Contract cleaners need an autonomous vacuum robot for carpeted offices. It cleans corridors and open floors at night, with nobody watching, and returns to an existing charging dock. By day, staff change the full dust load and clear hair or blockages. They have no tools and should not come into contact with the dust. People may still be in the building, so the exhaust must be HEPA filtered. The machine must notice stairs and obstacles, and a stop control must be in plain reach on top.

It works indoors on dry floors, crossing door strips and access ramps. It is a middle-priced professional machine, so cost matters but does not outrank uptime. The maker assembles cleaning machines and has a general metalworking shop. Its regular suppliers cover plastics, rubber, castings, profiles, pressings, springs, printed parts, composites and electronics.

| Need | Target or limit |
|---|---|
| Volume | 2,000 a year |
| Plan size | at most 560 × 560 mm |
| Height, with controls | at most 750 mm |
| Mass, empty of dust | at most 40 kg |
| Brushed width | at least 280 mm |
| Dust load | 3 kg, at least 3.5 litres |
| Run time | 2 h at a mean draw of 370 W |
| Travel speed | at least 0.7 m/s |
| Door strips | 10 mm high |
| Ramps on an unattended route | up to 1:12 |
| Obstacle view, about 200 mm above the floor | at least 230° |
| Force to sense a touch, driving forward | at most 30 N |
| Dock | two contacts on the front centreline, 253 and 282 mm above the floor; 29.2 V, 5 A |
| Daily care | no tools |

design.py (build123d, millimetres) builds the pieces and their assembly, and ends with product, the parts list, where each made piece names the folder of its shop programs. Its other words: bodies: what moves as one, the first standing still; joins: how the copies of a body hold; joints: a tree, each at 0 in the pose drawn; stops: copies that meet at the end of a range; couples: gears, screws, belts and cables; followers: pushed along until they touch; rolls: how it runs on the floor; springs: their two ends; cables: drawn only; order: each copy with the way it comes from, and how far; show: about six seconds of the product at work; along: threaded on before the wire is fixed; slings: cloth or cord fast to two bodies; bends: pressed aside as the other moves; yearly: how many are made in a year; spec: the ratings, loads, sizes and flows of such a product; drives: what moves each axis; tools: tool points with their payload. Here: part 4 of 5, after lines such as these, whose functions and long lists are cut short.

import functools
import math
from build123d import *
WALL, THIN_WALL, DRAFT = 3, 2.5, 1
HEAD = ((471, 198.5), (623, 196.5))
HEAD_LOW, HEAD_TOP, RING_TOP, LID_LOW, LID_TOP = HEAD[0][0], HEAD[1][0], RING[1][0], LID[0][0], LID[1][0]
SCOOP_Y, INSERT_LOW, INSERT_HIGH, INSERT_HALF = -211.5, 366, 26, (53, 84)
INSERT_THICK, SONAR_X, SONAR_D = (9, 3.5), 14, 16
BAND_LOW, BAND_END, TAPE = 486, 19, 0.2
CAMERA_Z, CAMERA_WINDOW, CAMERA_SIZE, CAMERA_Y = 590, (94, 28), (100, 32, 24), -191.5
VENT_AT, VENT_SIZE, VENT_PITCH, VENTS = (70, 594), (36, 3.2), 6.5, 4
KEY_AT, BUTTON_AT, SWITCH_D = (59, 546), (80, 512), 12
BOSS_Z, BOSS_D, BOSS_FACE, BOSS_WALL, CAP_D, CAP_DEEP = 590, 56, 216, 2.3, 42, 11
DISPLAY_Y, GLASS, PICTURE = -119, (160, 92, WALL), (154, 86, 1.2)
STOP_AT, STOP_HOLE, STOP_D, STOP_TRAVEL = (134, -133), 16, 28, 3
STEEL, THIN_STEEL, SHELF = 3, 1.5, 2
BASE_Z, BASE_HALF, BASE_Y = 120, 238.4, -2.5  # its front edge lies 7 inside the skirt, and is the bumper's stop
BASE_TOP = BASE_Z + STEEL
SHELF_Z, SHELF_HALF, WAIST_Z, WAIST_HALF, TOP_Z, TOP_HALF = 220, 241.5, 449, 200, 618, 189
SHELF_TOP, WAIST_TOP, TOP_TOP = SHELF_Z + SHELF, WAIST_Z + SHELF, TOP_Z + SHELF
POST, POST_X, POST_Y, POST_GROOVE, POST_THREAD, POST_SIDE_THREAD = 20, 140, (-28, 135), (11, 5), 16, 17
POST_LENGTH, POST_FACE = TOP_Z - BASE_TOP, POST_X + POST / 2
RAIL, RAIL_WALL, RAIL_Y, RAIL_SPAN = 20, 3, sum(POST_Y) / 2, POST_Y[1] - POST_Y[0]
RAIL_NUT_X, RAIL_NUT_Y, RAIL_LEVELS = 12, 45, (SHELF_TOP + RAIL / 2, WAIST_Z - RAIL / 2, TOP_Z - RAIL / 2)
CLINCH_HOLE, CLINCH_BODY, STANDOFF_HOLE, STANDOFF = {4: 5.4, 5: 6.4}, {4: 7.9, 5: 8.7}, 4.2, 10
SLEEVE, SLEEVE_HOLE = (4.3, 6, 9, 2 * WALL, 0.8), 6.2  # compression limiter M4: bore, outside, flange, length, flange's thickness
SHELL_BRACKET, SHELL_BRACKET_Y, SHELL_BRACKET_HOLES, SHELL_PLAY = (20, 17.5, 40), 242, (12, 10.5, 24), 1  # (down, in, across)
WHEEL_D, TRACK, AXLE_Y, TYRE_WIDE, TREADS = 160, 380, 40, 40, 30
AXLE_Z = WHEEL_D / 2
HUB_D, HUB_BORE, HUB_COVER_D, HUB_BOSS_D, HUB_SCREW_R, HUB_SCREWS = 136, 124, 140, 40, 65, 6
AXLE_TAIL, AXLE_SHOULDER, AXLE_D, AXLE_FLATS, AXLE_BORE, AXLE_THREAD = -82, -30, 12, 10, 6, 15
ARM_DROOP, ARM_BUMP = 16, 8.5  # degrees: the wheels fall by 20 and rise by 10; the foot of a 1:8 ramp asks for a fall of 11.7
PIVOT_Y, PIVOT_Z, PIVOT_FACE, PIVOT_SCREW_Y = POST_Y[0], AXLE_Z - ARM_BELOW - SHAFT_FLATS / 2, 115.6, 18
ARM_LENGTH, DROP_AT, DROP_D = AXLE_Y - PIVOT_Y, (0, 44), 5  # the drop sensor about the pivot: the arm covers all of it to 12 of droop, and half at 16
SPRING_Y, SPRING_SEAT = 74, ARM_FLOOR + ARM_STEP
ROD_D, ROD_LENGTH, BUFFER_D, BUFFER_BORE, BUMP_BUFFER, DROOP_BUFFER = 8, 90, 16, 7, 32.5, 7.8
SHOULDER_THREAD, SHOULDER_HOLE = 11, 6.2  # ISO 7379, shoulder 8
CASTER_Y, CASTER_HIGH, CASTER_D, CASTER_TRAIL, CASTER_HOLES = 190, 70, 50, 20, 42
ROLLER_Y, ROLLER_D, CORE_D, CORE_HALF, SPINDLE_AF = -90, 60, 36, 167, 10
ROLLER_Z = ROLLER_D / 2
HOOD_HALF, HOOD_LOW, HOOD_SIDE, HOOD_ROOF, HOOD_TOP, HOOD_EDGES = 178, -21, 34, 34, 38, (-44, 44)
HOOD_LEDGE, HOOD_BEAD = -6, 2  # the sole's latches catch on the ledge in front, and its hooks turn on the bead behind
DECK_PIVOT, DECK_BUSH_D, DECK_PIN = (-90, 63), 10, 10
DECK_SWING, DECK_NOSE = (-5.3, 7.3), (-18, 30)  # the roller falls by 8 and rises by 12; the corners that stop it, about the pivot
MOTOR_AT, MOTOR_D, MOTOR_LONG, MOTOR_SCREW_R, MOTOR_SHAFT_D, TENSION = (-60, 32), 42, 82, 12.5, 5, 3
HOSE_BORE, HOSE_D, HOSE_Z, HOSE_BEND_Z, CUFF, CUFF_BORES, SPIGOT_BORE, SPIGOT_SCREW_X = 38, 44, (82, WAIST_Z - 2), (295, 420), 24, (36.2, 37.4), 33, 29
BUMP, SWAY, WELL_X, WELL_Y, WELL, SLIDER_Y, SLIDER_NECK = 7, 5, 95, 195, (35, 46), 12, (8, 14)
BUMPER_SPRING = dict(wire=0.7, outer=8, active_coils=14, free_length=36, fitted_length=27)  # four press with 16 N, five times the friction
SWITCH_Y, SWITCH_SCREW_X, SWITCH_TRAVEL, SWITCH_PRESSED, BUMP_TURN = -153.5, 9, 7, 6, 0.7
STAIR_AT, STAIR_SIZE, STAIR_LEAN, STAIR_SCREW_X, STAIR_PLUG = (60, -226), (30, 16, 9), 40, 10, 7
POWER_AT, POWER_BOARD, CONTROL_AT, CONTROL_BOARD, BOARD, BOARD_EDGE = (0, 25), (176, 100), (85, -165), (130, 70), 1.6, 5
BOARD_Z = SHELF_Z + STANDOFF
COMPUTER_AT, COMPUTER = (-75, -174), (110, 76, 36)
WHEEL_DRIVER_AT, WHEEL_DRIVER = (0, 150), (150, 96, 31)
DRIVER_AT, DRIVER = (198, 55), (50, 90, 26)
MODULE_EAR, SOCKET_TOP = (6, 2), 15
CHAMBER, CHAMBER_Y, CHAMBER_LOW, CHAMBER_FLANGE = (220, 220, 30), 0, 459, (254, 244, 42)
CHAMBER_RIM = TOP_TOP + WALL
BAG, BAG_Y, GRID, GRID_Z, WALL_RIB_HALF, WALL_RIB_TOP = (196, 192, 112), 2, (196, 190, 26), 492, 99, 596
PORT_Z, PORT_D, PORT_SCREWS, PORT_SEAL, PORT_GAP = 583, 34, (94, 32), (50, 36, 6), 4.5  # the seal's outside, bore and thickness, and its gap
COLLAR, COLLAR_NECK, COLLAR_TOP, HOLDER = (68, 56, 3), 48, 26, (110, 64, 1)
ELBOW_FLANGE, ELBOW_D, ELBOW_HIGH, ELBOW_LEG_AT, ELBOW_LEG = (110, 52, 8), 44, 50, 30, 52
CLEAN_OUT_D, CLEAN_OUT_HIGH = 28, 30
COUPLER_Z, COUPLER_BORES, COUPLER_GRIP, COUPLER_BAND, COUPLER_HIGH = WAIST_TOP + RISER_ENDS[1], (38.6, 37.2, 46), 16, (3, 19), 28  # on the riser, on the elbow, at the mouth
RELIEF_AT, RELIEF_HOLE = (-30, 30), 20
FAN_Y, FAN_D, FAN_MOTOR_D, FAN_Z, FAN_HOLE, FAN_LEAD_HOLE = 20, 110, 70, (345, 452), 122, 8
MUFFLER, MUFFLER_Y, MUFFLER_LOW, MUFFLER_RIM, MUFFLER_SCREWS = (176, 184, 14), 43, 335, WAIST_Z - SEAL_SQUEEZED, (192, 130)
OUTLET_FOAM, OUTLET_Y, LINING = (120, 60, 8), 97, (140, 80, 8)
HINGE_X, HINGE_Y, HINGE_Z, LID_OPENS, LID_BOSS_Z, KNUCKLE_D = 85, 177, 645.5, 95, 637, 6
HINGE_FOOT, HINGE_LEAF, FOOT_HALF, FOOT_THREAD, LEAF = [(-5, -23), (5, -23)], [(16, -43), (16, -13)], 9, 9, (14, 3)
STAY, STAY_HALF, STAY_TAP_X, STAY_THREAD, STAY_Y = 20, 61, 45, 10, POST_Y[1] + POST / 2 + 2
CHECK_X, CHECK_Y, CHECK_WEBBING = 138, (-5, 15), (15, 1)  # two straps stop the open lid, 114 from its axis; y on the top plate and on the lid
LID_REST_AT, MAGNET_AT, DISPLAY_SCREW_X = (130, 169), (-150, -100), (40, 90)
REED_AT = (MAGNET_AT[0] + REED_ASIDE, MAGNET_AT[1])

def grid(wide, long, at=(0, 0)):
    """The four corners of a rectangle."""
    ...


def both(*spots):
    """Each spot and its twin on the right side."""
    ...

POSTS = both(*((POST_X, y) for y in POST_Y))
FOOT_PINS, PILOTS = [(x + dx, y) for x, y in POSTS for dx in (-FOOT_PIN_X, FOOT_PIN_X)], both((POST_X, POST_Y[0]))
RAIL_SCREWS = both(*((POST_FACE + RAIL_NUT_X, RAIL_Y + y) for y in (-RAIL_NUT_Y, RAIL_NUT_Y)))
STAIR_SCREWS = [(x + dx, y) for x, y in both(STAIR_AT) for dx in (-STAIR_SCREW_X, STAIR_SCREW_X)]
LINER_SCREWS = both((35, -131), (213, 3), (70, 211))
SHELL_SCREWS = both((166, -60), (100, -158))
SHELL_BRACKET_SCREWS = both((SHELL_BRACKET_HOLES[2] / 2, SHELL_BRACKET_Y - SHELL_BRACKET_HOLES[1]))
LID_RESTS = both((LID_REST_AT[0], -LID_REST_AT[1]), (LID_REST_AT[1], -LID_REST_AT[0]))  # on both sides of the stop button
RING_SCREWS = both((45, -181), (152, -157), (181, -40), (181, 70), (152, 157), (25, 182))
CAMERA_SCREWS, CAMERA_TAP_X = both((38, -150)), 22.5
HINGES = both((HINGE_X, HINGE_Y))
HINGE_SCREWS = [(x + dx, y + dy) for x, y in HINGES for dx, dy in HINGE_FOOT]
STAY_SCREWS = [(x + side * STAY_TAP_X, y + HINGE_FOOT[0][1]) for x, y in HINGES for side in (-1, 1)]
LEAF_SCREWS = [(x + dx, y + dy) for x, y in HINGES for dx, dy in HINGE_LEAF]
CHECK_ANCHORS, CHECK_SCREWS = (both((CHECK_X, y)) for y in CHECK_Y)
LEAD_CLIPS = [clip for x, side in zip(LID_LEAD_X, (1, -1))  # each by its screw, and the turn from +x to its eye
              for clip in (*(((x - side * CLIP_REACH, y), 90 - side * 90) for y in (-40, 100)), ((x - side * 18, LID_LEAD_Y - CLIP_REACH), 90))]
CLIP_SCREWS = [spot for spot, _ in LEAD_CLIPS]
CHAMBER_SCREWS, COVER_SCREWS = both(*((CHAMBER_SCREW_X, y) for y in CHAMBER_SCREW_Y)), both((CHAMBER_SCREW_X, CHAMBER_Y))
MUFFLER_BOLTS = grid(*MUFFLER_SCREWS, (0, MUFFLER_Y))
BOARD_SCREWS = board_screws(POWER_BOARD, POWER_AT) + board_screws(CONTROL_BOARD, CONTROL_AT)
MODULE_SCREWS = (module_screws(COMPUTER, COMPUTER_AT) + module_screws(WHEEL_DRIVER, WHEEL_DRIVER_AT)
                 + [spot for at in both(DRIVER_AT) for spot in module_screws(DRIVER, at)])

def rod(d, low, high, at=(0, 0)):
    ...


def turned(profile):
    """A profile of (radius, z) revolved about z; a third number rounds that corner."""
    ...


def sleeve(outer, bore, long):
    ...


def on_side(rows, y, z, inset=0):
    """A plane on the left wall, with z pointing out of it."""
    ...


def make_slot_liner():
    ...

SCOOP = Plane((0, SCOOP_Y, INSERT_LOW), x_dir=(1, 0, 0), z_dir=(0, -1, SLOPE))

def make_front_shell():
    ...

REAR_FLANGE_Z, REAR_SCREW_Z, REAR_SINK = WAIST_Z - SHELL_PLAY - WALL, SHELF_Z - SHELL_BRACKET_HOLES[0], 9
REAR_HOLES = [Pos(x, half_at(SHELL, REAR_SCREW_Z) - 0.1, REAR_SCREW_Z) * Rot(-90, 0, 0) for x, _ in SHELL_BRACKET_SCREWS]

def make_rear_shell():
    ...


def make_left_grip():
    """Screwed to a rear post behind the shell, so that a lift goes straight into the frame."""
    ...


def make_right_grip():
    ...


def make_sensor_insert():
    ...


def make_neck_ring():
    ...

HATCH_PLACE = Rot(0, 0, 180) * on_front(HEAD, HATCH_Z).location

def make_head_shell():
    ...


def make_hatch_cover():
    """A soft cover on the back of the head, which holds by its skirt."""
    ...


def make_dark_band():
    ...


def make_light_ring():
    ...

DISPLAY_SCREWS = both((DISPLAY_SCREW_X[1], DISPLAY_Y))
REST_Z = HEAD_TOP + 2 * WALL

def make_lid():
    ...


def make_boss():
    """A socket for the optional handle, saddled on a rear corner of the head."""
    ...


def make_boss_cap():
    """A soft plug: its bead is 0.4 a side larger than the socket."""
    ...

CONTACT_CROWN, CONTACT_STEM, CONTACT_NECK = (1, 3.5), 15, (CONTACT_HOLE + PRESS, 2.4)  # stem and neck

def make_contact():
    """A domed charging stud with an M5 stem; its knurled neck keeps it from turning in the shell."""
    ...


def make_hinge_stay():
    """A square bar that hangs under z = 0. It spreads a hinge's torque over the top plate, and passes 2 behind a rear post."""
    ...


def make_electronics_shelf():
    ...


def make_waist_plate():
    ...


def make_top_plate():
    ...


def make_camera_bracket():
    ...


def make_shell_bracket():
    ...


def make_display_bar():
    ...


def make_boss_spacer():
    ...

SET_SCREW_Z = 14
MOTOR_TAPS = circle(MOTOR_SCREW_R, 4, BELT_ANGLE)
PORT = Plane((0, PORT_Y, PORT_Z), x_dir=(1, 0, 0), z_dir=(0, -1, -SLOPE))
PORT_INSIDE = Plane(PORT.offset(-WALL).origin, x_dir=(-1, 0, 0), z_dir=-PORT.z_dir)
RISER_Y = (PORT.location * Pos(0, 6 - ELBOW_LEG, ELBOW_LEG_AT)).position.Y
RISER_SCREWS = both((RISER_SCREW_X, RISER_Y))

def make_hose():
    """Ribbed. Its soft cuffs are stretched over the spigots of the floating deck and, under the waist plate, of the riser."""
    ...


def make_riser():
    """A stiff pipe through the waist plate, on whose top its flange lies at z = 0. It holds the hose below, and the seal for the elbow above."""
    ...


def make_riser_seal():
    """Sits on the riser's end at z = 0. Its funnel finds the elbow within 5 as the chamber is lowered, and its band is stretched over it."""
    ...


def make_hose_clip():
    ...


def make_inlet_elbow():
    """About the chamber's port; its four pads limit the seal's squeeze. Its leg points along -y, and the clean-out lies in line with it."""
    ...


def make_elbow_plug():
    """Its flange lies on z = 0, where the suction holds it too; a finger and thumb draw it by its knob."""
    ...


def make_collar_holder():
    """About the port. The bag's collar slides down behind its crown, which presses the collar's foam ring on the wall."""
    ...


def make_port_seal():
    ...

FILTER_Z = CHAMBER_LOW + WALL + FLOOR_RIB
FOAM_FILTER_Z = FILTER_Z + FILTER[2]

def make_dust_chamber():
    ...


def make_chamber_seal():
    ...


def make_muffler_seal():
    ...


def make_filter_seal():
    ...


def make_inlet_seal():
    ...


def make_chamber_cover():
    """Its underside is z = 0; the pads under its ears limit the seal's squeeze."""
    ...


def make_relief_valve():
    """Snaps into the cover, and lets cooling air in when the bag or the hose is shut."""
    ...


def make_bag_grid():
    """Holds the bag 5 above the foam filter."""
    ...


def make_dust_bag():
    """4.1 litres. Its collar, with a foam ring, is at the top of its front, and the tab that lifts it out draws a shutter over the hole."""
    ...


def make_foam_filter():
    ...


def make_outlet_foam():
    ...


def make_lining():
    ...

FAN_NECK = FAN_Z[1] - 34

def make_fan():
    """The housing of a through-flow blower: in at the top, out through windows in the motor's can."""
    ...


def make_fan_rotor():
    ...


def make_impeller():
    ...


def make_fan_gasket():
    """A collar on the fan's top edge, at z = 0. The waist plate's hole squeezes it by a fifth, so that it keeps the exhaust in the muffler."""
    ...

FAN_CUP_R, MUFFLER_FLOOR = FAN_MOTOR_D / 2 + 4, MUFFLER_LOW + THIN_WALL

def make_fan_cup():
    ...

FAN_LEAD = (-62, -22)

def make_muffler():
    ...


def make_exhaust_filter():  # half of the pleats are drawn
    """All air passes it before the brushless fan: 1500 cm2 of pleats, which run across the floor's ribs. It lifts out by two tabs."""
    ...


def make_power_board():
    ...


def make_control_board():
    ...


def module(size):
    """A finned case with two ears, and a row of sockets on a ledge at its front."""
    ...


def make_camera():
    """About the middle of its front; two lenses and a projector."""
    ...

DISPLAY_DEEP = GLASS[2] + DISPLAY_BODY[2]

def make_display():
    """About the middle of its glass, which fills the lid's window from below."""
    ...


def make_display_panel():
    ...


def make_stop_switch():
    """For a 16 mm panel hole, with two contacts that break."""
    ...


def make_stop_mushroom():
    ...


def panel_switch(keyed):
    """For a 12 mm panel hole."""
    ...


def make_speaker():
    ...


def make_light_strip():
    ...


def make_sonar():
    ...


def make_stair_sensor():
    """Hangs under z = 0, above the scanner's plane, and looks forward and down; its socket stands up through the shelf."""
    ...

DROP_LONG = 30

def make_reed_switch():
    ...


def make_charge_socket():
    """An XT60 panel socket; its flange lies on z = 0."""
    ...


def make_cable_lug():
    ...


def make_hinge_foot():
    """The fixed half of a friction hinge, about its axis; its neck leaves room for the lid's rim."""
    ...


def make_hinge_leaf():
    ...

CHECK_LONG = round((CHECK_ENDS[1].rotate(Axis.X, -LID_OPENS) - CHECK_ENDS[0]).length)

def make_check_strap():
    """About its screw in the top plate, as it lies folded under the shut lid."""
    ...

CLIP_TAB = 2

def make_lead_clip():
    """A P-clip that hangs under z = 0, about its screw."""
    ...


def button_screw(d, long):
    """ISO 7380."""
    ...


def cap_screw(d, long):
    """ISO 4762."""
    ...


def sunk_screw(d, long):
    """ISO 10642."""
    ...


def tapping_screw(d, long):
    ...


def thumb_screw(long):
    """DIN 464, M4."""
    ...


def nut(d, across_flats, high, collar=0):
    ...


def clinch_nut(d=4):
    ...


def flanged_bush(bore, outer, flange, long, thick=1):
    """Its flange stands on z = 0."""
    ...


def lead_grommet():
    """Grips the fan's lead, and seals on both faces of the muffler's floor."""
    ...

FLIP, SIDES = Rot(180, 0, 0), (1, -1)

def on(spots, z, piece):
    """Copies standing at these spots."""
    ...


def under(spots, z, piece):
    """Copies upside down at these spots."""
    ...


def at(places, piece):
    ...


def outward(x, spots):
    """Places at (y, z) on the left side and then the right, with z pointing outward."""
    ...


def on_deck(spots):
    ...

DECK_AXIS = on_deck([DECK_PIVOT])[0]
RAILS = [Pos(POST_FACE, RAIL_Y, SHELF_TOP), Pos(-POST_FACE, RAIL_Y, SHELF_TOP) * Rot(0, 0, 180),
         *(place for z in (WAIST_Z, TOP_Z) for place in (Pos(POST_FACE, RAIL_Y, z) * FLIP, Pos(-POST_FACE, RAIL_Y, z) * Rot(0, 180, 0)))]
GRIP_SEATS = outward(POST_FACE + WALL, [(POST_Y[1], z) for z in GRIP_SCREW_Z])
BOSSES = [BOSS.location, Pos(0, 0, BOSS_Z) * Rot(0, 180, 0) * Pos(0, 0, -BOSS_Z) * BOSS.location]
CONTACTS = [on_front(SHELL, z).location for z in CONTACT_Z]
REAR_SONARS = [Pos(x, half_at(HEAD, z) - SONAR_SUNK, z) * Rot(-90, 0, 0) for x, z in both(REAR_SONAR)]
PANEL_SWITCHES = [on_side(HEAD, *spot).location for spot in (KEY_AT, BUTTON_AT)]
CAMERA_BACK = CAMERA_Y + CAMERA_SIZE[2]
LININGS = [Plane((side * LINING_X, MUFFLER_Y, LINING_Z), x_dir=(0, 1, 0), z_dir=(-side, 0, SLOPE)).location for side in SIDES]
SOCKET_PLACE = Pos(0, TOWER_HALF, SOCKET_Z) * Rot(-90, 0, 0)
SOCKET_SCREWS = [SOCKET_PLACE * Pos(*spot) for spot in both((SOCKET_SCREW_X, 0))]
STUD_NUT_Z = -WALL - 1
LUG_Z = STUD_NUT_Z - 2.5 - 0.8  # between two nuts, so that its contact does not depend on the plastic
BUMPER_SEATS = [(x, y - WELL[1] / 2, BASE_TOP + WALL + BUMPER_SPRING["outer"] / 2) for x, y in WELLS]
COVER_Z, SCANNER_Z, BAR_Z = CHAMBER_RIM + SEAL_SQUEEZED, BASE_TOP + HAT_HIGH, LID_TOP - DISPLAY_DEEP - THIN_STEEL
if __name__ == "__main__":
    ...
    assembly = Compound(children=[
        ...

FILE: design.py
        *at([rail * Pos(RAIL_NUT_X, y, RAIL_WALL) for rail in RAILS[2:] for y in (-RAIL_NUT_Y, RAIL_NUT_Y)], clinch_nut()),  # Rail nut
        *under(RAIL_SCREWS, SHELF_Z, clinch_nut()),  # Shelf nut
        *[copy for z in (SHELF_TOP + RAIL_WALL, WAIST_TOP, TOP_TOP) for copy in on(RAIL_SCREWS, z, button_screw(4, 8))],  # Shelf screw
        Pos(0, 0, SHELF_Z) * make_electronics_shelf(),  # Electronics shelf-1
        *on(BOARD_SCREWS, SHELF_Z, sleeve(STANDOFF_HOLE, 3, STANDOFF)),  # Standoff
        Pos(*POWER_AT, BOARD_Z) * make_power_board(),  # Power board-1
        Pos(*CONTROL_AT, BOARD_Z) * make_control_board(),  # Control board-1
        *on(BOARD_SCREWS, BOARD_Z + BOARD, button_screw(3, 6)),  # Board screw
        Pos(*COMPUTER_AT, SHELF_TOP) * Rot(0, 0, 180) * module(COMPUTER),  # Computer-1
        Pos(*WHEEL_DRIVER_AT, SHELF_TOP) * module(WHEEL_DRIVER),  # Wheel driver-1
        Pos(*DRIVER_AT, SHELF_TOP) * module(DRIVER),  # Brush driver-1
        Pos(-DRIVER_AT[0], DRIVER_AT[1], SHELF_TOP) * module(DRIVER),  # Fan driver-1
        *under(MODULE_SCREWS, SHELF_Z, clinch_nut()),  # Module nut
        *on(MODULE_SCREWS, SHELF_TOP + MODULE_EAR[1], button_screw(4, 6)),  # Module screw
        Pos(0, SHELL_BRACKET_Y, SHELF_Z) * Rot(0, 0, -90) * make_shell_bracket(),  # Shell bracket-1
        *under(SHELL_BRACKET_SCREWS, SHELF_Z - THIN_STEEL, clinch_nut())
        + [Pos(x, SHELL_BRACKET_Y - THIN_STEEL, REAR_SCREW_Z) * Rot(90, 0, 0) * clinch_nut() for x, _ in SHELL_BRACKET_SCREWS],  # Bracket nut
        *on(SHELL_BRACKET_SCREWS, SHELF_TOP, button_screw(4, 6)),  # Shell bracket screw
        *on(both(STAIR_AT), SHELF_Z, make_stair_sensor()),  # Stair sensor
        *on(STAIR_SCREWS, SHELF_TOP, button_screw(3, 6)),  # Stair screw
        Pos(0, 0, 0) * make_slot_liner(),  # Slot liner-1
        *on(LINER_SCREWS, SHELF_TOP, tapping_screw(3.5, 9.5)),  # Liner screw
        SOCKET_PLACE * make_charge_socket(),  # Charge socket-1
        *at([place * Pos(0, 0, 2.5) for place in SOCKET_SCREWS], button_screw(3, 10)),  # Socket screw
        *at([place * Pos(0, 0, -THIN_WALL - 0.27) * FLIP for place in SOCKET_SCREWS], nut(3, 5.5, 2.4, 1.6)),  # Socket nut

        Pos(0, 0, WAIST_Z) * make_waist_plate(),  # Waist plate-1
        *on(MUFFLER_BOLTS, WAIST_TOP, clinch_nut()) + under(SHELL_SCREWS + RISER_SCREWS, WAIST_Z, clinch_nut()),  # Waist nut
        Pos(0, 0, 0) * make_muffler(),  # Muffler-1
        Pos(0, MUFFLER_Y, MUFFLER_RIM) * make_muffler_seal(),  # Muffler seal-1
        *under(MUFFLER_BOLTS, MUFFLER_RIM - THIN_WALL, button_screw(4, 10)),  # Muffler screw
        Pos(*FAN_LEAD, MUFFLER_LOW) * lead_grommet(),  # Lead grommet-1
        *at(LININGS, make_lining()),  # Lining
        Pos(0, FAN_Y, MUFFLER_FLOOR) * make_fan_cup(),  # Fan cup-1
        Pos(0, FAN_Y, 0) * make_fan(),  # Fan-1
        Pos(0, FAN_Y, 0) * make_fan_rotor(),  # Fan rotor-1
        Pos(0, FAN_Y, 0) * make_impeller(),  # Impeller-1
        Pos(0, FAN_Y, FAN_Z[1]) * make_fan_gasket(),  # Fan gasket-1
        Pos(0, FAN_Y, FAN_Z[1]) * make_inlet_seal(),  # Inlet seal-1
        Pos(0, OUTLET_Y, MUFFLER_FLOOR) * make_outlet_foam(),  # Outlet foam-1

        Pos(0, 0, 0) * make_front_shell(),  # Front shell-1
        *on(SHELL_SCREWS, WAIST_TOP + WALL, button_screw(4, 8)),  # Shell screw
        SCOOP.location * Pos(0, 0, 0.1) * make_sensor_insert(),  # Sensor insert-1
        *at([SCOOP.location * Pos(x, INSERT_HIGH / 2, 0.1) for x in (SONAR_X, -SONAR_X)] + REAR_SONARS, make_sonar()),  # Ultrasonic sensor
        *at(CONTACTS, make_contact()),  # Charging contact
        *at([place * Pos(0, 0, STUD_NUT_Z) for place in CONTACTS], sleeve(10, 5.3, 1)),  # Stud washer
        *at([place * Pos(0, 0, STUD_NUT_Z) * FLIP for place in CONTACTS], nut(5, 8, 2.5)),  # Stud nut
        *at([place * Pos(0, 0, LUG_Z) for place in CONTACTS], make_cable_lug()),  # Cable lug
        *at([place * Pos(0, 0, LUG_Z) * FLIP for place in CONTACTS], nut(5, 8, 4.7, 1.5)),  # Contact nut
        Pos(0, 0, 0) * make_rear_shell(),  # Rear shell-1
        *at(REAR_HOLES, sunk_screw(4, 8)),  # Rear screw
        Pos(0, 0, 0) * make_left_grip(),  # Left grip-1
        Pos(0, 0, 0) * make_right_grip(),  # Right grip-1
        *at(GRIP_SEATS, sleeve(10, 5.3, 1)),  # Grip washer
        *at([place * Pos(0, 0, 1) for place in GRIP_SEATS], button_screw(5, 14)),  # Grip screw

        Pos(0, 0, TOP_Z) * make_top_plate(),  # Top plate-1
        *under(RING_SCREWS + CHAMBER_SCREWS + COVER_SCREWS + CHECK_ANCHORS, TOP_Z, clinch_nut()) + under(CAMERA_SCREWS, TOP_Z - THIN_STEEL, clinch_nut()),  # Top nut
        Pos(0, 0, 0) * make_head_shell(),  # Head shell-1
        HATCH_PLACE * make_hatch_cover(),  # Hatch cover-1
        Pos(0, 0, 0) * make_neck_ring(),  # Neck ring-1
        Pos(0, 0, 0) * make_dark_band(),  # Dark band-1
        Pos(0, 0, 0) * make_light_ring(),  # Light ring-1
        Pos(0, 0, 0) * make_light_strip(),  # Light strip-1
        *on(RING_SCREWS, HEAD_TOP + WALL, flanged_bush(*SLEEVE)),  # Ring sleeve
        *on(RING_SCREWS, HEAD_TOP + WALL + SLEEVE[4], button_screw(4, 12)),  # Ring screw
        Pos(0, CAMERA_BACK, TOP_Z) * Rot(0, 0, 90) * make_camera_bracket(),  # Camera bracket-1
        Pos(0, CAMERA_Y, CAMERA_Z) * Rot(90, 0, 0) * make_camera(),  # Depth camera-1
        *at([Pos(x, CAMERA_BACK + THIN_STEEL, z) * Rot(-90, 0, 0) for x, z in both((CAMERA_TAP_X, CAMERA_Z))], button_screw(3, 6)),  # Camera screw
        *on(CAMERA_SCREWS, TOP_TOP, button_screw(4, 6)),  # Camera bracket screw
        on_side(HEAD, *VENT_AT, WALL + TAPE).location * make_speaker(),  # Speaker-1
        PANEL_SWITCHES[0] * panel_switch(True),  # Key switch-1
        PANEL_SWITCHES[1] * panel_switch(False),  # Start button-1
        *at([place * Pos(0, 0, -WALL - 0.04) * FLIP for place in PANEL_SWITCHES], nut(SWITCH_D, 18, 6)),  # Switch nut
        *at(outward(POST_FACE, [(POST_Y[1], BOSS_Z)]), make_boss_spacer()),  # Boss spacer
        *at(BOSSES, make_boss()),  # Boss
        *at([place * Pos(0, 0, -CAP_DEEP) for place in BOSSES], cap_screw(5, 70)),  # Boss screw
        *at([place * Pos(0, 0, -CAP_DEEP) for place in BOSSES], make_boss_cap()),  # Boss cap

        Pos(0, 0, 0) * make_dust_chamber(),  # Dust chamber-1
        *on(CHAMBER_SCREWS, CHAMBER_RIM, button_screw(4, 8)),  # Chamber screw
        PORT.location * make_port_seal(),  # Port seal-1
        PORT.location * make_inlet_elbow(),  # Inlet elbow-1
        PORT_INSIDE.location * make_collar_holder(),  # Collar holder-1
        *at([PORT_INSIDE.location * Pos(*spot, HOLDER[2]) for spot in grid(*PORT_SCREWS)], clinch_nut()),  # Holder nut
        *at([PORT.location * Pos(*spot, PORT_GAP + WALL) for spot in grid(*PORT_SCREWS)], button_screw(4, 16)),  # Elbow screw
        PORT.location * Pos(0, CLEAN_OUT_HIGH, ELBOW_LEG_AT) * Rot(-90, 0, 0) * make_elbow_plug(),  # Elbow plug-1
        Pos(0, 0, 0) * make_hose(),  # Hose-1
        Pos(0, RISER_Y, WAIST_TOP) * make_riser(),  # Riser-1
        *on(RISER_SCREWS, WAIST_TOP + WALL, button_screw(4, 8)),  # Riser screw
        Pos(0, RISER_Y, COUPLER_Z) * make_riser_seal(),  # Riser seal-1
        *at([Pos(0, RISER_Y, z) for z in (HOSE_Z[1] - 18, COUPLER_Z - 12)], make_hose_clip()),  # Hose clip
        Pos(0, FAN_Y, FILTER_Z) * make_exhaust_filter(),  # Exhaust filter-1
        Pos(0, FAN_Y, FILTER_Z + 4) * make_filter_seal(),  # Filter seal-1
        Pos(0, FAN_Y, FOAM_FILTER_Z) * make_foam_filter(),  # Foam filter-1
        Pos(0, BAG_Y, GRID_Z) * make_bag_grid(),  # Bag grid-1
        Pos(0, 0, 0) * make_dust_bag(),  # Dust bag-1
        Pos(0, CHAMBER_Y, COVER_Z) * FLIP * make_chamber_seal(),  # Chamber seal-1
        Pos(0, CHAMBER_Y, COVER_Z) * make_chamber_cover(),  # Chamber cover-1
        Pos(*RELIEF_AT, COVER_Z + THIN_WALL) * make_relief_valve(),  # Relief valve-1
        *on(COVER_SCREWS, COVER_Z + THIN_WALL, thumb_screw(12)),  # Cover screw

        Pos(0, 0, 0) * make_lid(),  # Lid-1
        *on(HINGES, HINGE_Z, make_hinge_foot()),  # Hinge foot
        *on(HINGES, HINGE_Z, make_hinge_leaf()),  # Hinge leaf
        *on(both((HINGE_X, STAY_Y)), TOP_Z, make_hinge_stay()),  # Hinge stay
        *on(STAY_SCREWS, TOP_TOP, button_screw(4, 10)),  # Stay screw
        *under(HINGE_SCREWS, TOP_Z - STAY, button_screw(4, 30)),  # Hinge screw
        *[copy for spots, z in ((LEAF_SCREWS, LID_BOSS_Z - LEAF[1]), (DISPLAY_SCREWS, BAR_Z), (CLIP_SCREWS, LID_BOSS_Z - CLIP_TAB))
          for copy in under(spots, z, tapping_screw(2.9, 9.5))],  # Lid screw
        *at([Pos(*spot, LID_BOSS_Z) * Rot(0, 0, turn) for spot, turn in LEAD_CLIPS], make_lead_clip()),  # Lead clip
        *on(CHECK_ANCHORS, TOP_TOP, make_check_strap()),  # Check strap
        *on(CHECK_ANCHORS, TOP_TOP + CHECK_WEBBING[1], button_screw(4, 8)),  # Anchor screw
        *under(CHECK_SCREWS, LID_BOSS_Z - CHECK_WEBBING[1], tapping_screw(3.5, 9.5)),  # Check screw
        Pos(0, DISPLAY_Y, LID_TOP) * make_display(),  # Display-1
        Pos(0, DISPLAY_Y, LID_TOP) * make_display_panel(),  # Display panel-1
        Pos(0, DISPLAY_Y, BAR_Z) * make_display_bar(),  # Display bar-1
        *under(both((DISPLAY_SCREW_X[0], DISPLAY_Y)), BAR_Z, button_screw(3, 6)),  # Display screw
        Pos(*STOP_AT, LID_TOP) * make_stop_switch(),  # Stop switch-1
        Pos(*STOP_AT, LID_TOP) * make_stop_mushroom(),  # Stop mushroom-1
        Pos(*STOP_AT, LID_TOP - WALL) * FLIP * nut(STOP_HOLE, 24, 8),  # Stop nut-1
        Pos(*MAGNET_AT, REST_Z + 2) * rod(6, 0, 3),  # Lid magnet-1
        Pos(*REED_AT, TOP_TOP) * make_reed_switch(),  # Reed switch-1
        *under(LID_RESTS, HEAD_TOP + WALL, turned([(0, -3), (3.35, -3), (4, 0), (0, 0)])),  # Lid rest
    ])


# ---------------------------------------------------------------- the product

def copies(name, *numbers):
    """Copies of a piece: these numbers, or from the first to the last if they come as a pair."""
    return [f"{name}-{k}" for n in numbers for k in (range(n[0], n[1] + 1) if isinstance(n, tuple) else [n])]


def every(name, count):
    return copies(name, (1, count))


def made(material, finish, *names, **more):
    return {name: {"folder": name.lower().replace(" ", "_"), "material": material, "finish": finish, **more} for name in names}


def standard(what, *names, **more):
    return {name: {"bought": what, **more} for name in names}


def unit(what, material, finish, grams, **more):
    return {"bought": what, "material": material, "finish": finish, "grams": grams, **more}


def taps(d, spots, start, end, pitch=None, male=False):
    pitch = pitch or {3: 0.5, 4: 0.7, 5: 0.8, 6: 1}[d]
    return [{"male": male, "d": d, "pitch": pitch, "from": [x, y, start], "to": [x, y, end]} for x, y in spots]


def put(names, way=None, travel=None, **more):
    step = {"put": [names] if isinstance(names, str) else names, **more}
    return {**step, "from": list(way), "travel": travel} if way else step


def group(name, steps, way=None, travel=None, **more):
    """Built aside, then put in."""
    return [{"group": name, "steps": steps}, put("@" + name, way, travel, **more)]


def joined(names, to, how):
    return [[name, to, how] for name in names]


def hinge(name, on_body, moves, point, axis=(1, 0, 0), **more):
    return {"name": name, "type": "hinge", "on": on_body, "moves": moves, "at": list(point), "axis": list(axis), **more}


UP, DOWN, LEFT, RIGHT, FRONT, REAR = (0, 0, 1), (0, 0, -1), (1, 0, 0), (-1, 0, 0), (0, -1, 0), (0, 1, 0)
WHITE, BLACK, GREY, MIDDLE = "#f1efe9 plastic", "black plastic", "dark grey plastic", [(0, 0)]
HANDS = (("left", 1, 1), ("right", 2, -1))  # name, copy number, side
HUB_MOTOR = "frameless outer-rotor BLDC motor kit 24 V 100 W, 4 N m rated, 10 N m peak, with Hall sensors"
BRUSH_DRIVE = "BLDC motor 42 mm 24 V 78 W 4000 rpm 0.18 N m with Hall sensors"
BLOWER = "BLDC vacuum motor with through-flow impeller 24 V 250 W 22000 rpm 12 kPa with thermal cut-out"
CASTER, FRICTION_HINGE = "swivel castor 50 mm, 70 high, plate 54 x 54, 40 kg", "stainless friction torque hinge 1.2 N m"
STOP_BUTTON, LIMIT_SWITCH = "emergency stop button 16 mm, 2 NC, 24 V 3 A", "plunger limit switch 24 V 1 A, 1.5 N, trips at 0.5, travel 7"
TOOTH_FORM, TOUCH_DISPLAY = "timing pulley HTD 3M", "7 inch touch display 5 V 3 W"

PIECES = {
    **made("ABS", WHITE, "Skirt", "Front shell", "Rear shell", "Left grip", "Right grip", "Head shell", "Boss"),
    **made("PC-ABS", WHITE, "Lid"),
    **made("ABS", BLACK, "Slot liner", "Neck ring", "Belt guard", "Hose spigot", "Riser", "Inlet elbow", "Roller cap"),
    **made("ABS", "#aab0b5 plastic", "Sensor insert"),
    **made("PC", "#0b0a0c plastic", "Dark band"),
    **made("PC", "#6f8fff plastic", "Light ring"),
    **made("PP-GF30", "#8d9399 plastic", "Dust chamber", "Chamber cover"),
    **made("ABS", GREY, "Muffler"),
    **made("acetal (POM)", GREY, "Sole plate", "Bumper slider"),
    **made("mild steel S235", "dark grey paint", "Base plate"),
    **made("mild steel S235", "zinc steel", "Hat bracket", "Deck hanger", "Deck cheek", "Idle cheek"),
    **made("structural steel S355", "zinc steel", "Wheel arm", "Pivot bracket"),  # the cold-forming grade S355MC, EN 10149-2
    **made("steel DC01", "zinc steel", "Battery tray", "Battery strap", "Camera bracket", "Shell bracket", "Display bar", "Collar holder"),
    **made("aluminium 5052-H32", "black paint", "Electronics shelf"),
    **made("aluminium 5052-H32", "aluminium", "Waist plate", "Top plate", "Bag grid"),
    **made("aluminium 6063-T6", "aluminium", "Post", "Rail", "Hood", "Roller core", "Boss spacer"),
    **made("aluminium 6061-T6", "aluminium", "Bearing housing", "Idle housing", "Hinge stay"),
    **made("aluminium A380", "aluminium", "Hub shell", "Hub cover"),
    **made("steel C45", "blackened steel", "Axle", threads=taps(AXLE_D, MIDDLE, AXLE_TAIL, AXLE_TAIL + AXLE_THREAD, 1, True)),
    **made("steel C45", "blackened steel", "Pivot shaft"),
    **made("stainless steel 303", "stainless steel", "Spindle", "Idle spindle"),
    **made("stainless steel 304", "stainless steel", "Axle spacer"),
    **made("brass C360", "nickel", "Charging contact", threads=taps(5, MIDDLE, -CONTACT_STEM, STUD_NUT_Z, male=True)),
    **made("spring steel", "spring steel", "Wheel spring", "Bumper spring"),
    **made("rubber NR", "dark grey rubber", "Tyre", "Bump buffer", "Droop buffer"),
    **made("rubber EPDM", "black rubber", "Fan gasket", "Fan cup", "Lip", "Boss cap", "Riser seal", "Elbow plug"),
    **made("rubber EPDM", "#f07a35 rubber", "Hatch cover"),
    **made("foam", "dark grey foam", "Foam filter", "Outlet foam", "Lining", "Battery pad", "Chamber seal", "Muffler seal", "Filter seal", "Inlet seal", "Port seal"),
    **made("FR4", "green", "Power board", "Control board"),
    # No liquid threadlocker, which would crack the PC and ABS: screws without a lock nut carry a dry nylon patch, thumb screws and the rear shell's excepted.
    # A screw whose head bears on plastic is set to 0.5 N m.
    **standard("ISO7380 M3x5", "Cliff screw", "Guard screw"),
    **standard("ISO7380 M3x6", "Stair screw", "Board screw", "Camera screw", "Display screw"),
    **standard("ISO7380 M3x8", "Hub screw", "Spigot screw", "Motor screw", "Housing screw"),
    **standard("ISO7380 M3x10", "Socket screw"),
    **standard("ISO7380 M3x14", "Switch screw"),
    **standard("ISO7380 M4x6", "Module screw", "Camera bracket screw", "Shell bracket screw"),
    **standard("ISO7380 M4x8", "Caster screw", "Hanger screw", "Scanner screw", "Strap screw", "Shelf screw", "Shell screw", "Chamber screw", "Riser screw", "Anchor screw"),
    **standard("ISO7380 M4x10", "Muffler screw", "Stay screw"),
    **standard("ISO7380 M4x12", "Cheek screw", "Slider screw", "Ring screw"),
    **standard("ISO7380 M4x16", "Elbow screw"),
    **standard("ISO7380 M4x30", "Hinge screw"),
    **standard("ISO7380 M5x8", "Tray screw"),
    **standard("ISO7380 M5x10", "Pivot screw"),
    **standard("ISO7380 M5x12", "Rail screw"),
    **standard("ISO7380 M5x14", "Bracket screw", "Grip screw"),
    **standard("ISO7380 M5x16", "Post screw", "Through bolt"),
    **standard("ISO4762 M5x16", "Arm screw"),
    **standard("ISO4762 M5x70", "Boss screw"),
    **standard("ISO10642 M4x8", "Rear screw"),
    **standard("ISO4026 M3x4", "Set screw"),
    **standard("TAPPING 2.9x9.5", "Lid screw"),
    **standard("TAPPING 3.5x9.5", "Liner screw", "Check screw"),
    **standard("ISO10511 M3", "Socket nut"),
    **standard("ISO7040 M5", "Lock nut", "Contact nut"),
    **standard("ISO7040 M6", "Rod nut", "Deck nut"),
    **standard("ISO4035 M5", "Stud nut"),
    **standard("ISO4035 M5x0.5", "Drop nut"),
    **standard("ISO7089 M5", "Stud washer", "Grip washer"),
    **standard("ISO4035 M12x1", "Axle nut", "Switch nut"),
    **standard("ISO4035 M16x1", "Stop nut"),
    **standard("CLINCH M4", "Base nut", "Hat nut", "Rail nut", "Shelf nut", "Module nut", "Bracket nut", "Waist nut", "Top nut", "Holder nut"),
    **standard("CLINCH M5", "Tray nut", "Pivot nut", "Arm nut"),
    **standard("STANDOFF M3x10", "Standoff"),
    **standard("DIN6799 12", "Pin clip"),
    **standard("ISO2338 3x10", "Foot pin"),
    **standard("ISO2338 4x12", "Pilot pin"),
    **standard("ISO2338 4x28", "Shelf pin"),
    **standard("BEARING 6002", "Hub bearing inner", "Hub bearing outer"),
    **standard("BEARING 608", "Roller bearing inner", "Roller bearing outer"),
    **standard("MAGNET 6x3", "Lid magnet"),
    **standard("FOOT 8x3", "Lid rest"),

    "Spring rod": unit("shoulder screw ISO 7379 8 x 90, M6", "steel", "blackened steel", 42, threads=taps(6, MIDDLE, -ROD_LENGTH, -ROD_LENGTH - SHOULDER_THREAD, male=True)),
    "Deck pin": unit("shoulder screw ISO 7379 8 x 10, M6", "steel", "blackened steel", 11, threads=taps(6, MIDDLE, -DECK_PIN, -DECK_PIN - SHOULDER_THREAD, male=True)),
    "Cover screw": unit("knurled thumb screw DIN 464 M4 x 12", "steel", "zinc steel", 9, threads=taps(4, MIDDLE, 0, -12, male=True)),
    "Ring sleeve": unit("flanged compression limiter for M4, 6 x 6", "brass", "brass", 1),
    "Arm bush": unit("flanged polymer plain bearing 16 x 18 x 5", "acetal (POM)", GREY, 1),
    "Deck bush": unit("flanged polymer plain bearing 8 x 10 x 9", "acetal (POM)", GREY, 1),
    "Grommet": unit("snap-in cable grommet for a 30 mm hole in 2 mm sheet", "PA6", BLACK, 2),
    "Base grommet": unit("snap-in cable grommet for a 30 mm hole in 3 mm sheet", "PA6", BLACK, 2),
    "Small grommet": unit("snap-in cable grommet for a 12 mm hole in 3 mm sheet", "PA6", BLACK, 1),
    "Lead grommet": unit("rubber grommet for an 8 mm hole, bore 5", "rubber", "black rubber", 1),
    "Caster plate": unit(CASTER, "steel", "zinc steel", 90),
    "Caster fork": unit(CASTER, "steel", "zinc steel", 70),
    "Caster wheel": unit(CASTER, "PA6", GREY, 35),
    "Wheel stator": unit(HUB_MOTOR, "steel", "copper", 1150),
    "Wheel rotor": unit(HUB_MOTOR, "steel", "dark grey steel", 360),
    "Encoder head": unit("magnetic encoder 1024 counts 5 V, reading board", "FR4", "green plastic", 18),
    "Encoder ring": unit("magnetic encoder 1024 counts 5 V, pole ring", "ferrite", BLACK, 14),
    "Brush motor": unit(BRUSH_DRIVE, "steel", "black paint", 470, threads=taps(3, MOTOR_TAPS, 0, -6)),
    "Brush rotor": unit(BRUSH_DRIVE, "steel", "steel", 150),
    "Roller pulley": unit(TOOTH_FORM + " 42 teeth, bore 8", "aluminium", "aluminium", 38, threads=[
        {"male": False, "d": 3, "pitch": 0.5, "from": [0, 10, SET_SCREW_Z], "to": [0, 4, SET_SCREW_Z]}]),
    "Motor pulley": unit(TOOTH_FORM + " 14 teeth, bore 5", "aluminium", "aluminium", 5, threads=[
        {"male": False, "d": 3, "pitch": 0.5, "from": [0, 6.5, SET_SCREW_Z], "to": [0, 2.5, SET_SCREW_Z]}]),
    "Belt": unit("timing belt HTD 222-3M-9", "rubber", "black rubber", 6),
    "Bristle strip": unit("nylon strip brush, foot 6 x 4, 19 high", "PA6", "#c23a22 plastic", 16),
    "Hose": unit("wire-reinforced PU suction hose with push-on cuffs, bore 38", "rubber", "grey rubber", 160),
    "Hose clip": unit("worm-drive hose clip DIN 3017, 32 to 50, band 9", "stainless steel", "stainless steel", 18),
    "Relief valve": unit("snap-in vacuum relief valve for a 20 mm hole, opens at 10 kPa", "PA6", BLACK, 6),
    "Dust bag": unit("nonwoven dust bag 4.1 litres with card collar, foam ring, shutter and tab", "fabric", "white fabric", 45),
    "Exhaust filter": unit("pleated HEPA filter 160 x 140 x 15 with pull tabs", "card", "white plastic", 85),
    "Fan": unit(BLOWER, "steel", "zinc steel", 820),
    "Fan rotor": unit(BLOWER, "steel", "steel", 150),
    "Impeller": unit(BLOWER, "aluminium", "aluminium", 60),
    "Battery": unit("LiFePO4 battery pack 25.6 V 30 Ah with management board (protection, thermistor, charge gauge, CAN) and 50 A fuse", "ABS", "#2457a6 plastic", 7000),
    "Computer": unit("navigation computer 12 V 15 W with radio and inertial sensor", "aluminium", "black paint", 420),
    "Wheel driver": unit("dual BLDC servo driver 24 V 2 x 15 A, separate 24 V logic supply, CAN, shorts the windings when either enable input drops", "aluminium", "black paint", 430),
    "Brush driver": unit("BLDC driver 24 V 10 A", "aluminium", "black paint", 140),
    "Fan driver": unit("BLDC driver 24 V 15 A with soft start", "aluminium", "black paint", 150),
    "Laser scanner": unit("2D laser scanner 25 m, 5 V 2 W", "PC", BLACK, 150),
    "Depth camera": unit("stereo depth camera USB 5 V 2.5 W", "aluminium", "#050506 plastic", 95, threads=taps(3, both((CAMERA_TAP_X, 0)), -CAMERA_SIZE[2], 6 - CAMERA_SIZE[2])),
    "Ultrasonic sensor": unit("ultrasonic ranging module 16 mm 40 kHz 5 V with driver and receiver, trigger and echo", "aluminium", "#c4c8cc plastic", 5),
    "Cliff sensor": unit("infrared distance sensor 4 to 30 cm 5 V", "ABS", BLACK, 4),
    "Stair sensor": unit("time-of-flight distance sensor 1 m, 100 Hz, 5 V, output 0 to 3 V", "ABS", BLACK, 5, threads=taps(3, both((STAIR_SCREW_X, 0)), 0, -5.5)),
    "Drop sensor": unit("inductive proximity switch M5, range 2.5, 24 V, NPN open collector", "stainless steel", "stainless steel", 5, threads=taps(DROP_D, MIDDLE, 0, DROP_LONG - 5, 0.5, True)),
    "Bumper switch": unit(LIMIT_SWITCH, "PA6", BLACK, 8),
    "Switch pin": unit(LIMIT_SWITCH, "PA6", "red plastic", 1),
    "Display panel": unit(TOUCH_DISPLAY, "glass", "#2f7bf0 plastic", 35),
    "Display": unit(TOUCH_DISPLAY, "steel", "#2a2f45 plastic", 230, threads=taps(3, both((DISPLAY_SCREW_X[0], 0)), -DISPLAY_DEEP, 5.5 - DISPLAY_DEEP)),
    "Stop switch": unit(STOP_BUTTON, "PA6", "yellow plastic", 14, threads=taps(STOP_HOLE, MIDDLE, 0, -16, 1, True)),
    "Stop mushroom": unit(STOP_BUTTON, "PA6", "#c8201c plastic", 6),
    "Key switch": unit("key switch 12 mm 24 V 3 A", "zinc", "chrome", 18, threads=taps(SWITCH_D, MIDDLE, 0, -12, 1, True)),
    "Start button": unit("push button 12 mm 24 V 1 A", "stainless steel", "stainless steel", 12, threads=taps(SWITCH_D, MIDDLE, 0, -12, 1, True)),
    "Speaker": unit("loudspeaker 42 x 30, 8 ohm 2 W", "ABS", BLACK, 22),
    "Light strip": unit("blue LED light strip 24 V 6 W, current-regulated up to 30 V, self-adhesive", "silicone", "#4d78ff plastic", 30),
    "Reed switch": unit("reed switch 5 V, self-adhesive", "ABS", BLACK, 4),
    "Charge socket": unit("XT60 panel socket 30 A", "PA6", "yellow plastic", 8),
    "Cable lug": unit("crimp ring terminal M5, 2.5 mm2", "copper", "tin", 2),
    "Lead clip": unit("nylon P-clip for a 4 mm lead", "PA6", BLACK, 1),
    "Check strap": unit(f"polyester webbing strap 15 x 1, {CHECK_LONG} between its keyhole eyelets", "fabric", "black fabric", 5),
    "Hinge foot": unit(FRICTION_HINGE, "stainless steel", "stainless steel", 45, threads=taps(4, HINGE_FOOT, TOP_TOP - HINGE_Z, TOP_TOP - HINGE_Z + FOOT_THREAD)),
    "Hinge leaf": unit(FRICTION_HINGE, "stainless steel", "stainless steel", 20),
}

BODIES = {
    "frame": ["Base plate-1"],
    "bumper": ["Skirt-1"],
    "swing axle": ["Pivot shaft-1", *every("Pin clip", 2), *every("Arm screw", 4), *every("Arm nut", 4), *every("Axle nut", 4), *every("Hub bearing inner", 4),
                   *(copy for name in ("Wheel arm", "Axle", "Axle spacer", "Wheel stator", "Encoder head") for copy in every(name, 2))],
    "deck": ["Hood-1", "Brush motor-1", "Belt-1", "Belt guard-1", "Sole plate-1", "Lip-1", "Hose spigot-1", "Deck cheek-1", "Idle cheek-1", *every("Deck bush", 2),
             *every("Cheek screw", 8), "Bearing housing-1", "Idle housing-1", *every("Housing screw", 2), *every("Roller bearing outer", 3), *every("Motor screw", 4),
             *every("Guard screw", 2), *every("Spigot screw", 2)],
    "roller": ["Spindle-1", "Idle spindle-1", "Roller core-1", "Roller pulley-1", "Set screw-1", *every("Bristle strip", 4), *every("Roller cap", 2), *every("Roller bearing inner", 3)],
    "brush rotor": ["Brush rotor-1", "Motor pulley-1", "Set screw-2"],
    "impeller": ["Fan rotor-1", "Impeller-1"],
    "lid": ["Lid-1", "Display-1", "Display panel-1", "Display bar-1", "Stop switch-1", "Stop nut-1", "Lid magnet-1", *every("Hinge leaf", 2), *every("Lid screw", 12),
            *every("Display screw", 2), *every("Lead clip", 6), *every("Check screw", 2)],
    "stop mushroom": ["Stop mushroom-1"],
}
JOINTS = [
    hinge("suspension", "frame", "swing axle", (0, PIVOT_Y, PIVOT_Z), range=[-ARM_DROOP, ARM_BUMP]),
    hinge("deck", "frame", "deck", (0, *DECK_AXIS), range=list(DECK_SWING), holds_by="load"),  # it floats 20 mm, and rests on the carpet
    hinge("roller", "deck", "roller", (0, ROLLER_Y, ROLLER_Z)),
    hinge("brush rotor", "deck", "brush rotor", (HOOD_HALF, *on_deck([MOTOR_AT])[0])),
    hinge("fan", "frame", "impeller", (0, FAN_Y, FAN_NECK), UP),
    hinge("lid", "frame", "lid", (0, HINGE_Y, HINGE_Z), RIGHT, range=[0, LID_OPENS], holds_by=["Hinge foot-1", "Hinge leaf-1"]),  # both hinges brake it
    {"name": "bumper", "type": "turn-slide", "on": "frame", "moves": "bumper", "at": [0, WELL_Y + SLIDER_Y, BASE_TOP], "axis": list(REAR), "about": list(UP),
     "range": {"slide": [0, BUMP], "turn": [-BUMP_TURN, BUMP_TURN]}, "after": {"bumper.slide": 2}},
    {"name": "stop button", "type": "slide", "on": "lid", "moves": "stop mushroom", "at": [*STOP_AT, LID_TOP], "axis": list(DOWN), "range": [0, STOP_TRAVEL],
     "holds_by": ["Stop switch-1", "Stop mushroom-1"]},
]
JOINS = [
    *joined(every("Base grommet", 3) + every("Small grommet", 2), "Base plate-1", "snap"),
    *joined(every("Grommet", 4), "Electronics shelf-1", "snap"),
    *joined(copies("Grommet", (5, 7)), "Waist plate-1", "snap"),
    ["Grommet-8", "Top plate-1", "snap"],
    *joined(every("Standoff", 10), "Electronics shelf-1", "press"),
    *joined(every("Base nut", 12) + every("Tray nut", 4), "Base plate-1", "press"),
    *([f"Hat nut-{k + 1}", f"Hat bracket-{k // 4 + 1}", "press"] for k in range(12)),
    *([f"Rail nut-{k + 1}", f"Rail-{k // 2 + 3}", "press"] for k in range(8)),
    *joined(every("Module nut", 8) + every("Shelf nut", 4), "Electronics shelf-1", "press"),
    *joined(every("Bracket nut", 4), "Shell bracket-1", "press"),
    *joined(every("Waist nut", 10), "Waist plate-1", "press"),
    *joined(every("Holder nut", 4), "Collar holder-1", "press"),
    *([f"Shelf pin-{k}", f"Post-{k}", "press"] for k in range(1, 5)),
    *([f"Foot pin-{k + 1}", f"Post-{k // 2 + 1}", "press"] for k in range(8)), ["Pilot pin-1", "Post-1", "press"], ["Pilot pin-2", "Post-3", "press"],
    *joined(every("Top nut", 20), "Top plate-1", "press"),
    *joined(copies("Top nut", 21, 22), "Camera bracket-1", "press"),
    ["Deck bush-1", "Deck cheek-1", "press"], ["Deck bush-2", "Idle cheek-1", "press"], ["Sole plate-1", "Hood-1", "snap"],
    *joined(every("Roller bearing outer", 2), "Bearing housing-1", "press"), *joined(every("Roller bearing inner", 2), "Spindle-1", "press"),
    ["Roller bearing outer-3", "Idle housing-1", "press"], ["Roller bearing inner-3", "Idle spindle-1", "press"], *joined(every("Roller cap", 2), "Roller core-1", "press"),
    *joined(every("Charging contact", 2), "Front shell-1", "press"),
    *joined(every("Ultrasonic sensor", 2), "Sensor insert-1", "glue"), *joined(copies("Ultrasonic sensor", 3, 4), "Head shell-1", "glue"), ["Lid magnet-1", "Lid-1", "glue"],
    # The next five lines hold by a self-adhesive back or by double-sided acrylic tape
    *joined([*every("Lining", 2), "Muffler seal-1", "Outlet foam-1"], "Muffler-1", "glue"),
    ["Port seal-1", "Inlet elbow-1", "glue"], ["Filter seal-1", "Exhaust filter-1", "glue"],
    *joined(["Neck ring-1", "Dark band-1", "Speaker-1"], "Head shell-1", "glue"),
    *joined(["Light strip-1", *every("Lid rest", 4)], "Light ring-1", "glue"),
    ["Sensor insert-1", "Front shell-1", "glue"], ["Battery pad-1", "Battery strap-1", "glue"], ["Inlet seal-1", "Fan-1", "glue"], ["Reed switch-1", "Top plate-1", "glue"],
    ["Lead grommet-1", "Muffler-1", "snap"], ["Relief valve-1", "Chamber cover-1", "snap"],
    ["Chamber seal-1", "Chamber cover-1", "press"], ["Fan gasket-1", "Fan-1", "press"],  # these are stretched on
    ["Elbow plug-1", "Inlet elbow-1", "press"], ["Hatch cover-1", "Head shell-1", "press"],
    *joined(["Hose-1", "Riser seal-1"], "Riser-1", "press"), ["Hose clip-1", "Hose-1", "clamp"], ["Hose clip-2", "Riser seal-1", "clamp"],
    *joined(["Exhaust filter-1", "Bag grid-1"], "Dust chamber-1", "rests"), ["Foam filter-1", "Exhaust filter-1", "rests"], ["Dust bag-1", "Bag grid-1", "rests"],
    ["Impeller-1", "Fan rotor-1", "press"],  # fast on its shaft as the blower is sold
]
SPRING_ENDS = [{"copy": f"Bumper spring-{k}", "from": ["bumper", [x, y, z]], "to": ["frame", [x, y + BUMPER_SPRING["fitted_length"], z]]}
               for k, (x, y, z) in enumerate(BUMPER_SEATS, 1)]
STOPS = [{"joint": "deck", "at": end, "between": ["Deck cheek-1", "Base plate-1"]} for end in DECK_SWING]
STOPS += [{"joint": "bumper.slide", "at": end, "between": ["Skirt-1", stop]} for end, stop in ((0, "Bumper slider-1"), (BUMP, "Base plate-1"))]
STOPS += [{"joint": "suspension", "at": end, "between": ["Wheel arm-1", buffer]} for end, buffer in ((-ARM_DROOP, "Droop buffer-1"), (ARM_BUMP, "Bump buffer-1"))]
STOPS += [{"joint": "lid", "at": 0, "between": ["Lid-1", "Lid rest-1"]}]
AXLE_STEPS, ROD_STEPS = [], []

for hand, k, side in HANDS:
    pair, out, inward = (2 * k - 1, 2 * k), (side, 0, 0), (-side, 0, 0)
    one = lambda *names: [f"{name}-{k}" for name in names]
    hub_screws = copies("Hub screw", (HUB_SCREWS * (k - 1) + 1, HUB_SCREWS * k))
    bearing = lambda number: [f"Hub bearing outer-{number}", f"Hub bearing inner-{number}"]
    BODIES[f"{hand} wheel"] = one("Hub shell", "Hub cover", "Tyre", "Wheel rotor", "Encoder ring") + copies("Hub bearing outer", pair) + hub_screws
    BODIES[f"{hand} switch pin"] = one("Switch pin")
    JOINTS += [hinge(f"{hand} wheel", "swing axle", f"{hand} wheel", (side * TRACK / 2, AXLE_Y, AXLE_Z)),
               {"name": f"{hand} switch", "type": "slide", "on": "frame", "moves": f"{hand} switch pin", "at": [side * WELL_X, SWITCH_Y, BASE_TOP + 5],
                "axis": list(REAR), "range": [0, SWITCH_TRAVEL]}]
    JOINS += [*joined(one("Arm bush") + copies("Pivot nut", pair), f"Pivot bracket-{k}", "press"), *joined(copies("Arm nut", pair), f"Wheel arm-{k}", "press"),
              *joined(one("Wheel stator") + copies("Hub bearing inner", pair[0]), f"Axle-{k}", "press"),
              *joined(one("Wheel rotor", "Tyre"), f"Hub shell-{k}", "glue"), [*one("Encoder head", "Wheel stator"), "glue"], [*one("Encoder ring", "Hub cover"), "glue"],
              [f"Hub bearing outer-{pair[0]}", f"Hub cover-{k}", "press"], [f"Hub bearing outer-{pair[1]}", f"Hub shell-{k}", "press"],
              [f"Pin clip-{k}", "Pivot shaft-1", "snap"], *joined(one("Bump buffer", "Droop buffer"), f"Spring rod-{k}", "press"),
              [*one("Boss cap", "Boss"), "press"]]  # the rubber buffers and caps hold by their stretch and squeeze
    SPRING_ENDS.append({"copy": f"Wheel spring-{k}", "from": ["swing axle", [side * POST_X, SPRING_Y, SPRING_SEAT]], "to": ["frame", [side * POST_X, SPRING_Y, BASE_Z]]})
    AXLE_STEPS += [
        *group(f"{hand} bracket", [put(one("Pivot bracket")), put(one("Arm bush"), inward, 20), put(copies("Pivot nut", pair), DOWN, 20)], out, 50),
        *group(f"{hand} wheel unit", [
            put(one("Axle")), put(one("Wheel stator"), out, 60), put(one("Encoder head"), inward, 90),
            *group(f"{hand} hub cover", [put(one("Hub cover")), put(bearing(pair[0]), out, 30), put(one("Encoder ring"), out, 30)], inward, 90),
            *group(f"{hand} hub shell", [put(one("Hub shell")), put(bearing(pair[1]), inward, 60), put(one("Wheel rotor"), inward, 60), put(one("Tyre"), out, 60)], out, 70),
            put(hub_screws, inward, 80),
            *group(f"{hand} arm", [put(one("Wheel arm")), put(copies("Arm nut", pair) + one("Axle spacer"), UP, 50)], inward, 70),
            *(put(f"Axle nut-{n}", inward, 30) for n in pair)], out, 70),  # the second nut locks the first
        put(copies("Arm screw", pair), DOWN, 30)]
    ROD_STEPS += [*group(f"{hand} spring rod", [put(one("Spring rod")), put(one("Droop buffer"), UP, 120)], DOWN, 150), put(one("Rod nut"), UP, 520)]

for end, k, y in (("front", 1, -CASTER_Y), ("rear", 2, CASTER_Y)):
    BODIES[f"{end} fork"], BODIES[f"{end} caster"] = [f"Caster fork-{k}"], [f"Caster wheel-{k}"]
    JOINTS += [hinge(f"{end} swivel", "frame", f"{end} fork", (0, y, CASTER_HIGH - 10), UP), hinge(f"{end} caster", f"{end} fork", f"{end} caster", (0, y + CASTER_TRAIL, CASTER_D / 2))]


def sideways(name, first, count, travel):
    """The first half of these copies from the left, the second from the right."""
    middle = first + count // 2
    return [put(copies(name, (first, middle - 1)), LEFT, travel), put(copies(name, (middle, first + count - 1)), RIGHT, travel)]


def roller_bearing(k):
    return [f"Roller bearing outer-{k}", f"Roller bearing inner-{k}"]


def rails_with_nuts(first):
    """A left rail and a right one, each screwed to its posts from the side."""
    rails = [step for k, way in enumerate((LEFT, RIGHT), first)
             for step in group(f"rail {k}", [put(f"Rail-{k}"), put(copies("Rail nut", 2 * k - 5, 2 * k - 4), DOWN, 30)], way, 30)]
    return rails + sideways("Rail screw", 2 * first - 1, 4, 110)


def post_with_pins(k):
    pilot = [put(f"Pilot pin-{k // 2 + 1}", UP, 20)] if POSTS[k - 1] in PILOTS else []
    return group(f"post {k}", [put(f"Post-{k}"), put(f"Shelf pin-{k}", LEFT, 30), put(copies("Foot pin", 2 * k - 1, 2 * k), DOWN, 20), *pilot], UP, 30)


def hat_with_nuts(k, way):
    return group(f"hat {k}", [put(f"Hat bracket-{k}"), put(copies("Hat nut", (4 * k - 3, 4 * k)), (0, 0, -way[2]), 60)], way, 70)


# Service by hand: bag, grid, foam filter and HEPA filter lift out under the lid. There, too, the elbow's plug pulls out, and a rod goes straight down into the hose.
# The sole unlatches; the roller then slides 14 off its drive, drops out, and its idle end pulls off.
# The pack, the casters, the wheel units and the deck unscrew from below; the chamber unscrews from above, and lifts out with its elbow.
# Two screws free the rear shell and four more the front shell, which lays boards, plugs, fan and the hose's clip open.
# Only the skirt, its switches and the scanner need more: the upper body lifts off its dowels once the four post screws are out, which a straight key reaches from below.
ORDER = [
    put("Base plate-1"), put(every("Base nut", 4) + every("Tray nut", 4) + every("Base grommet", 3) + every("Small grommet", 2), UP, 20), put(copies("Base nut", (5, 12)), DOWN, 20),
    *hat_with_nuts(1, DOWN), *hat_with_nuts(2, DOWN), *hat_with_nuts(3, UP), put(every("Cliff sensor", 4), DOWN, 70),
    put(every("Bracket screw", 4) + every("Through bolt", 4) + every("Cliff screw", 8), DOWN, 80), put(every("Lock nut", 8), UP, 70),
    *(step for k in range(1, 5) for step in post_with_pins(k)), put(every("Post screw", 4), DOWN, 80),
    *(put([f"Caster plate-{k}", f"Caster fork-{k}", f"Caster wheel-{k}"], DOWN, 40) for k in (1, 2)), put(every("Caster screw", 8), DOWN, 90),
    put(every("Wheel spring", 2), DOWN, 130), put(every("Bump buffer", 2), DOWN, 130),  # both are held by hand until the rod is in
    *group("swing axle", [put("Pivot shaft-1"), put(every("Pin clip", 2), UP, 30), *AXLE_STEPS, put("Drop sensor-1", RIGHT, 30), put("Drop nut-1", RIGHT, 40)], DOWN, 200),
    put(every("Pivot screw", 4), UP, 520), *ROD_STEPS,
    *group("brush deck", [
        put("Hood-1"), put("Hose spigot-1", UP, 20), put(every("Spigot screw", 2), UP, 50),
        put("Deck cheek-1", LEFT, 20), put("Idle cheek-1", RIGHT, 20), *sideways("Cheek screw", 1, 8, 30), put("Deck bush-1", RIGHT, 15), put("Deck bush-2", LEFT, 15),
        *group("drive end", [put("Bearing housing-1"), put(roller_bearing(2), RIGHT, 30), put(roller_bearing(1), RIGHT, 30), put("Spindle-1", RIGHT, 50)], LEFT, 40),
        put(every("Housing screw", 2), LEFT, 40), put(["Brush motor-1", "Brush rotor-1"], path=[[-30, 0, 0], [0, 0, 100]]), put(every("Motor screw", 4), LEFT, 40),
        put(["Roller pulley-1", "Motor pulley-1"], LEFT, 30), put(every("Set screw", 2), UP, 100),
        put("Belt-1", in_place="wound"),  # it is slipped on while the motor is slack, and tightened in the motor's slots
        put("Belt guard-1", LEFT, 40), put(every("Guard screw", 2), LEFT, 40),
        *group("roller", [
            put("Roller core-1"), put(every("Bristle strip", 4), LEFT, 350), *sideways("Roller cap", 1, 2, 20),
            *group("idle end", [put("Idle housing-1"), put(roller_bearing(3), LEFT, 20), put("Idle spindle-1", LEFT, 30)], RIGHT, 40)], path=[[-14, 0, 0], [0, 0, -70]]),
        *group("sole", [put("Sole plate-1"), put("Lip-1", UP, 20)], path=[[0, 5, 1.5], [0, 0, -50]],
               turn={"at": [0, ROLLER_Y + HOOD_EDGES[1], ROLLER_Z + HOOD_LOW + HOOD_BEAD], "axis": list(LEFT), "angle": 25}),
        put(every("Deck hanger", 2), UP, 50), *sideways("Deck pin", 1, 2, 40), put("Deck nut-1", RIGHT, 50), put("Deck nut-2", LEFT, 50)], DOWN, 140),
    put(every("Hanger screw", 4), DOWN, 130),
    *group("battery strap", [put("Battery strap-1"), put("Battery pad-1", DOWN, 100)], UP, 520), put(every("Strap screw", 4), UP, 520),
    put("Battery-1", DOWN, 220), put("Battery tray-1", DOWN, 140), put(every("Tray screw", 4), DOWN, 140), put("Laser scanner-1", UP, 60), put(every("Scanner screw", 4), UP, 60),
    *(put([f"Bumper switch-{k}", f"Switch pin-{k}"], UP, 100) for k in (1, 2)), put(every("Switch screw", 4), UP, 100),
    put("Skirt-1", UP, 620), put(every("Bumper slider", 4), UP, 100), put(every("Slider screw", 4), UP, 100), put(every("Bumper spring", 4), UP, 100),
    *group("electronics", [
        put("Electronics shelf-1"), put(every("Standoff", 10) + every("Module nut", 8) + every("Shelf nut", 4) + every("Stair sensor", 2), DOWN, 20), put(every("Grommet", 4), UP, 30),
        *group("shell bracket", [put("Shell bracket-1"), put(every("Bracket nut", 2), DOWN, 30), put(copies("Bracket nut", 3, 4), FRONT, 30)], DOWN, 30),
        put(every("Shell bracket screw", 2) + every("Stair screw", 4), UP, 30),
        *group("slot liner", [put("Slot liner-1"), put("Charge socket-1", REAR, 40), put(every("Socket screw", 2), REAR, 40), put(every("Socket nut", 2), FRONT, 30)], DOWN, 50),
        put(every("Liner screw", 6), UP, 60), put(["Computer-1", "Wheel driver-1", "Brush driver-1", "Fan driver-1"], UP, 40), put(every("Module screw", 8), UP, 50),
        put(["Power board-1", "Control board-1"], UP, 50), put(every("Board screw", 10), UP, 50)], UP, 460),
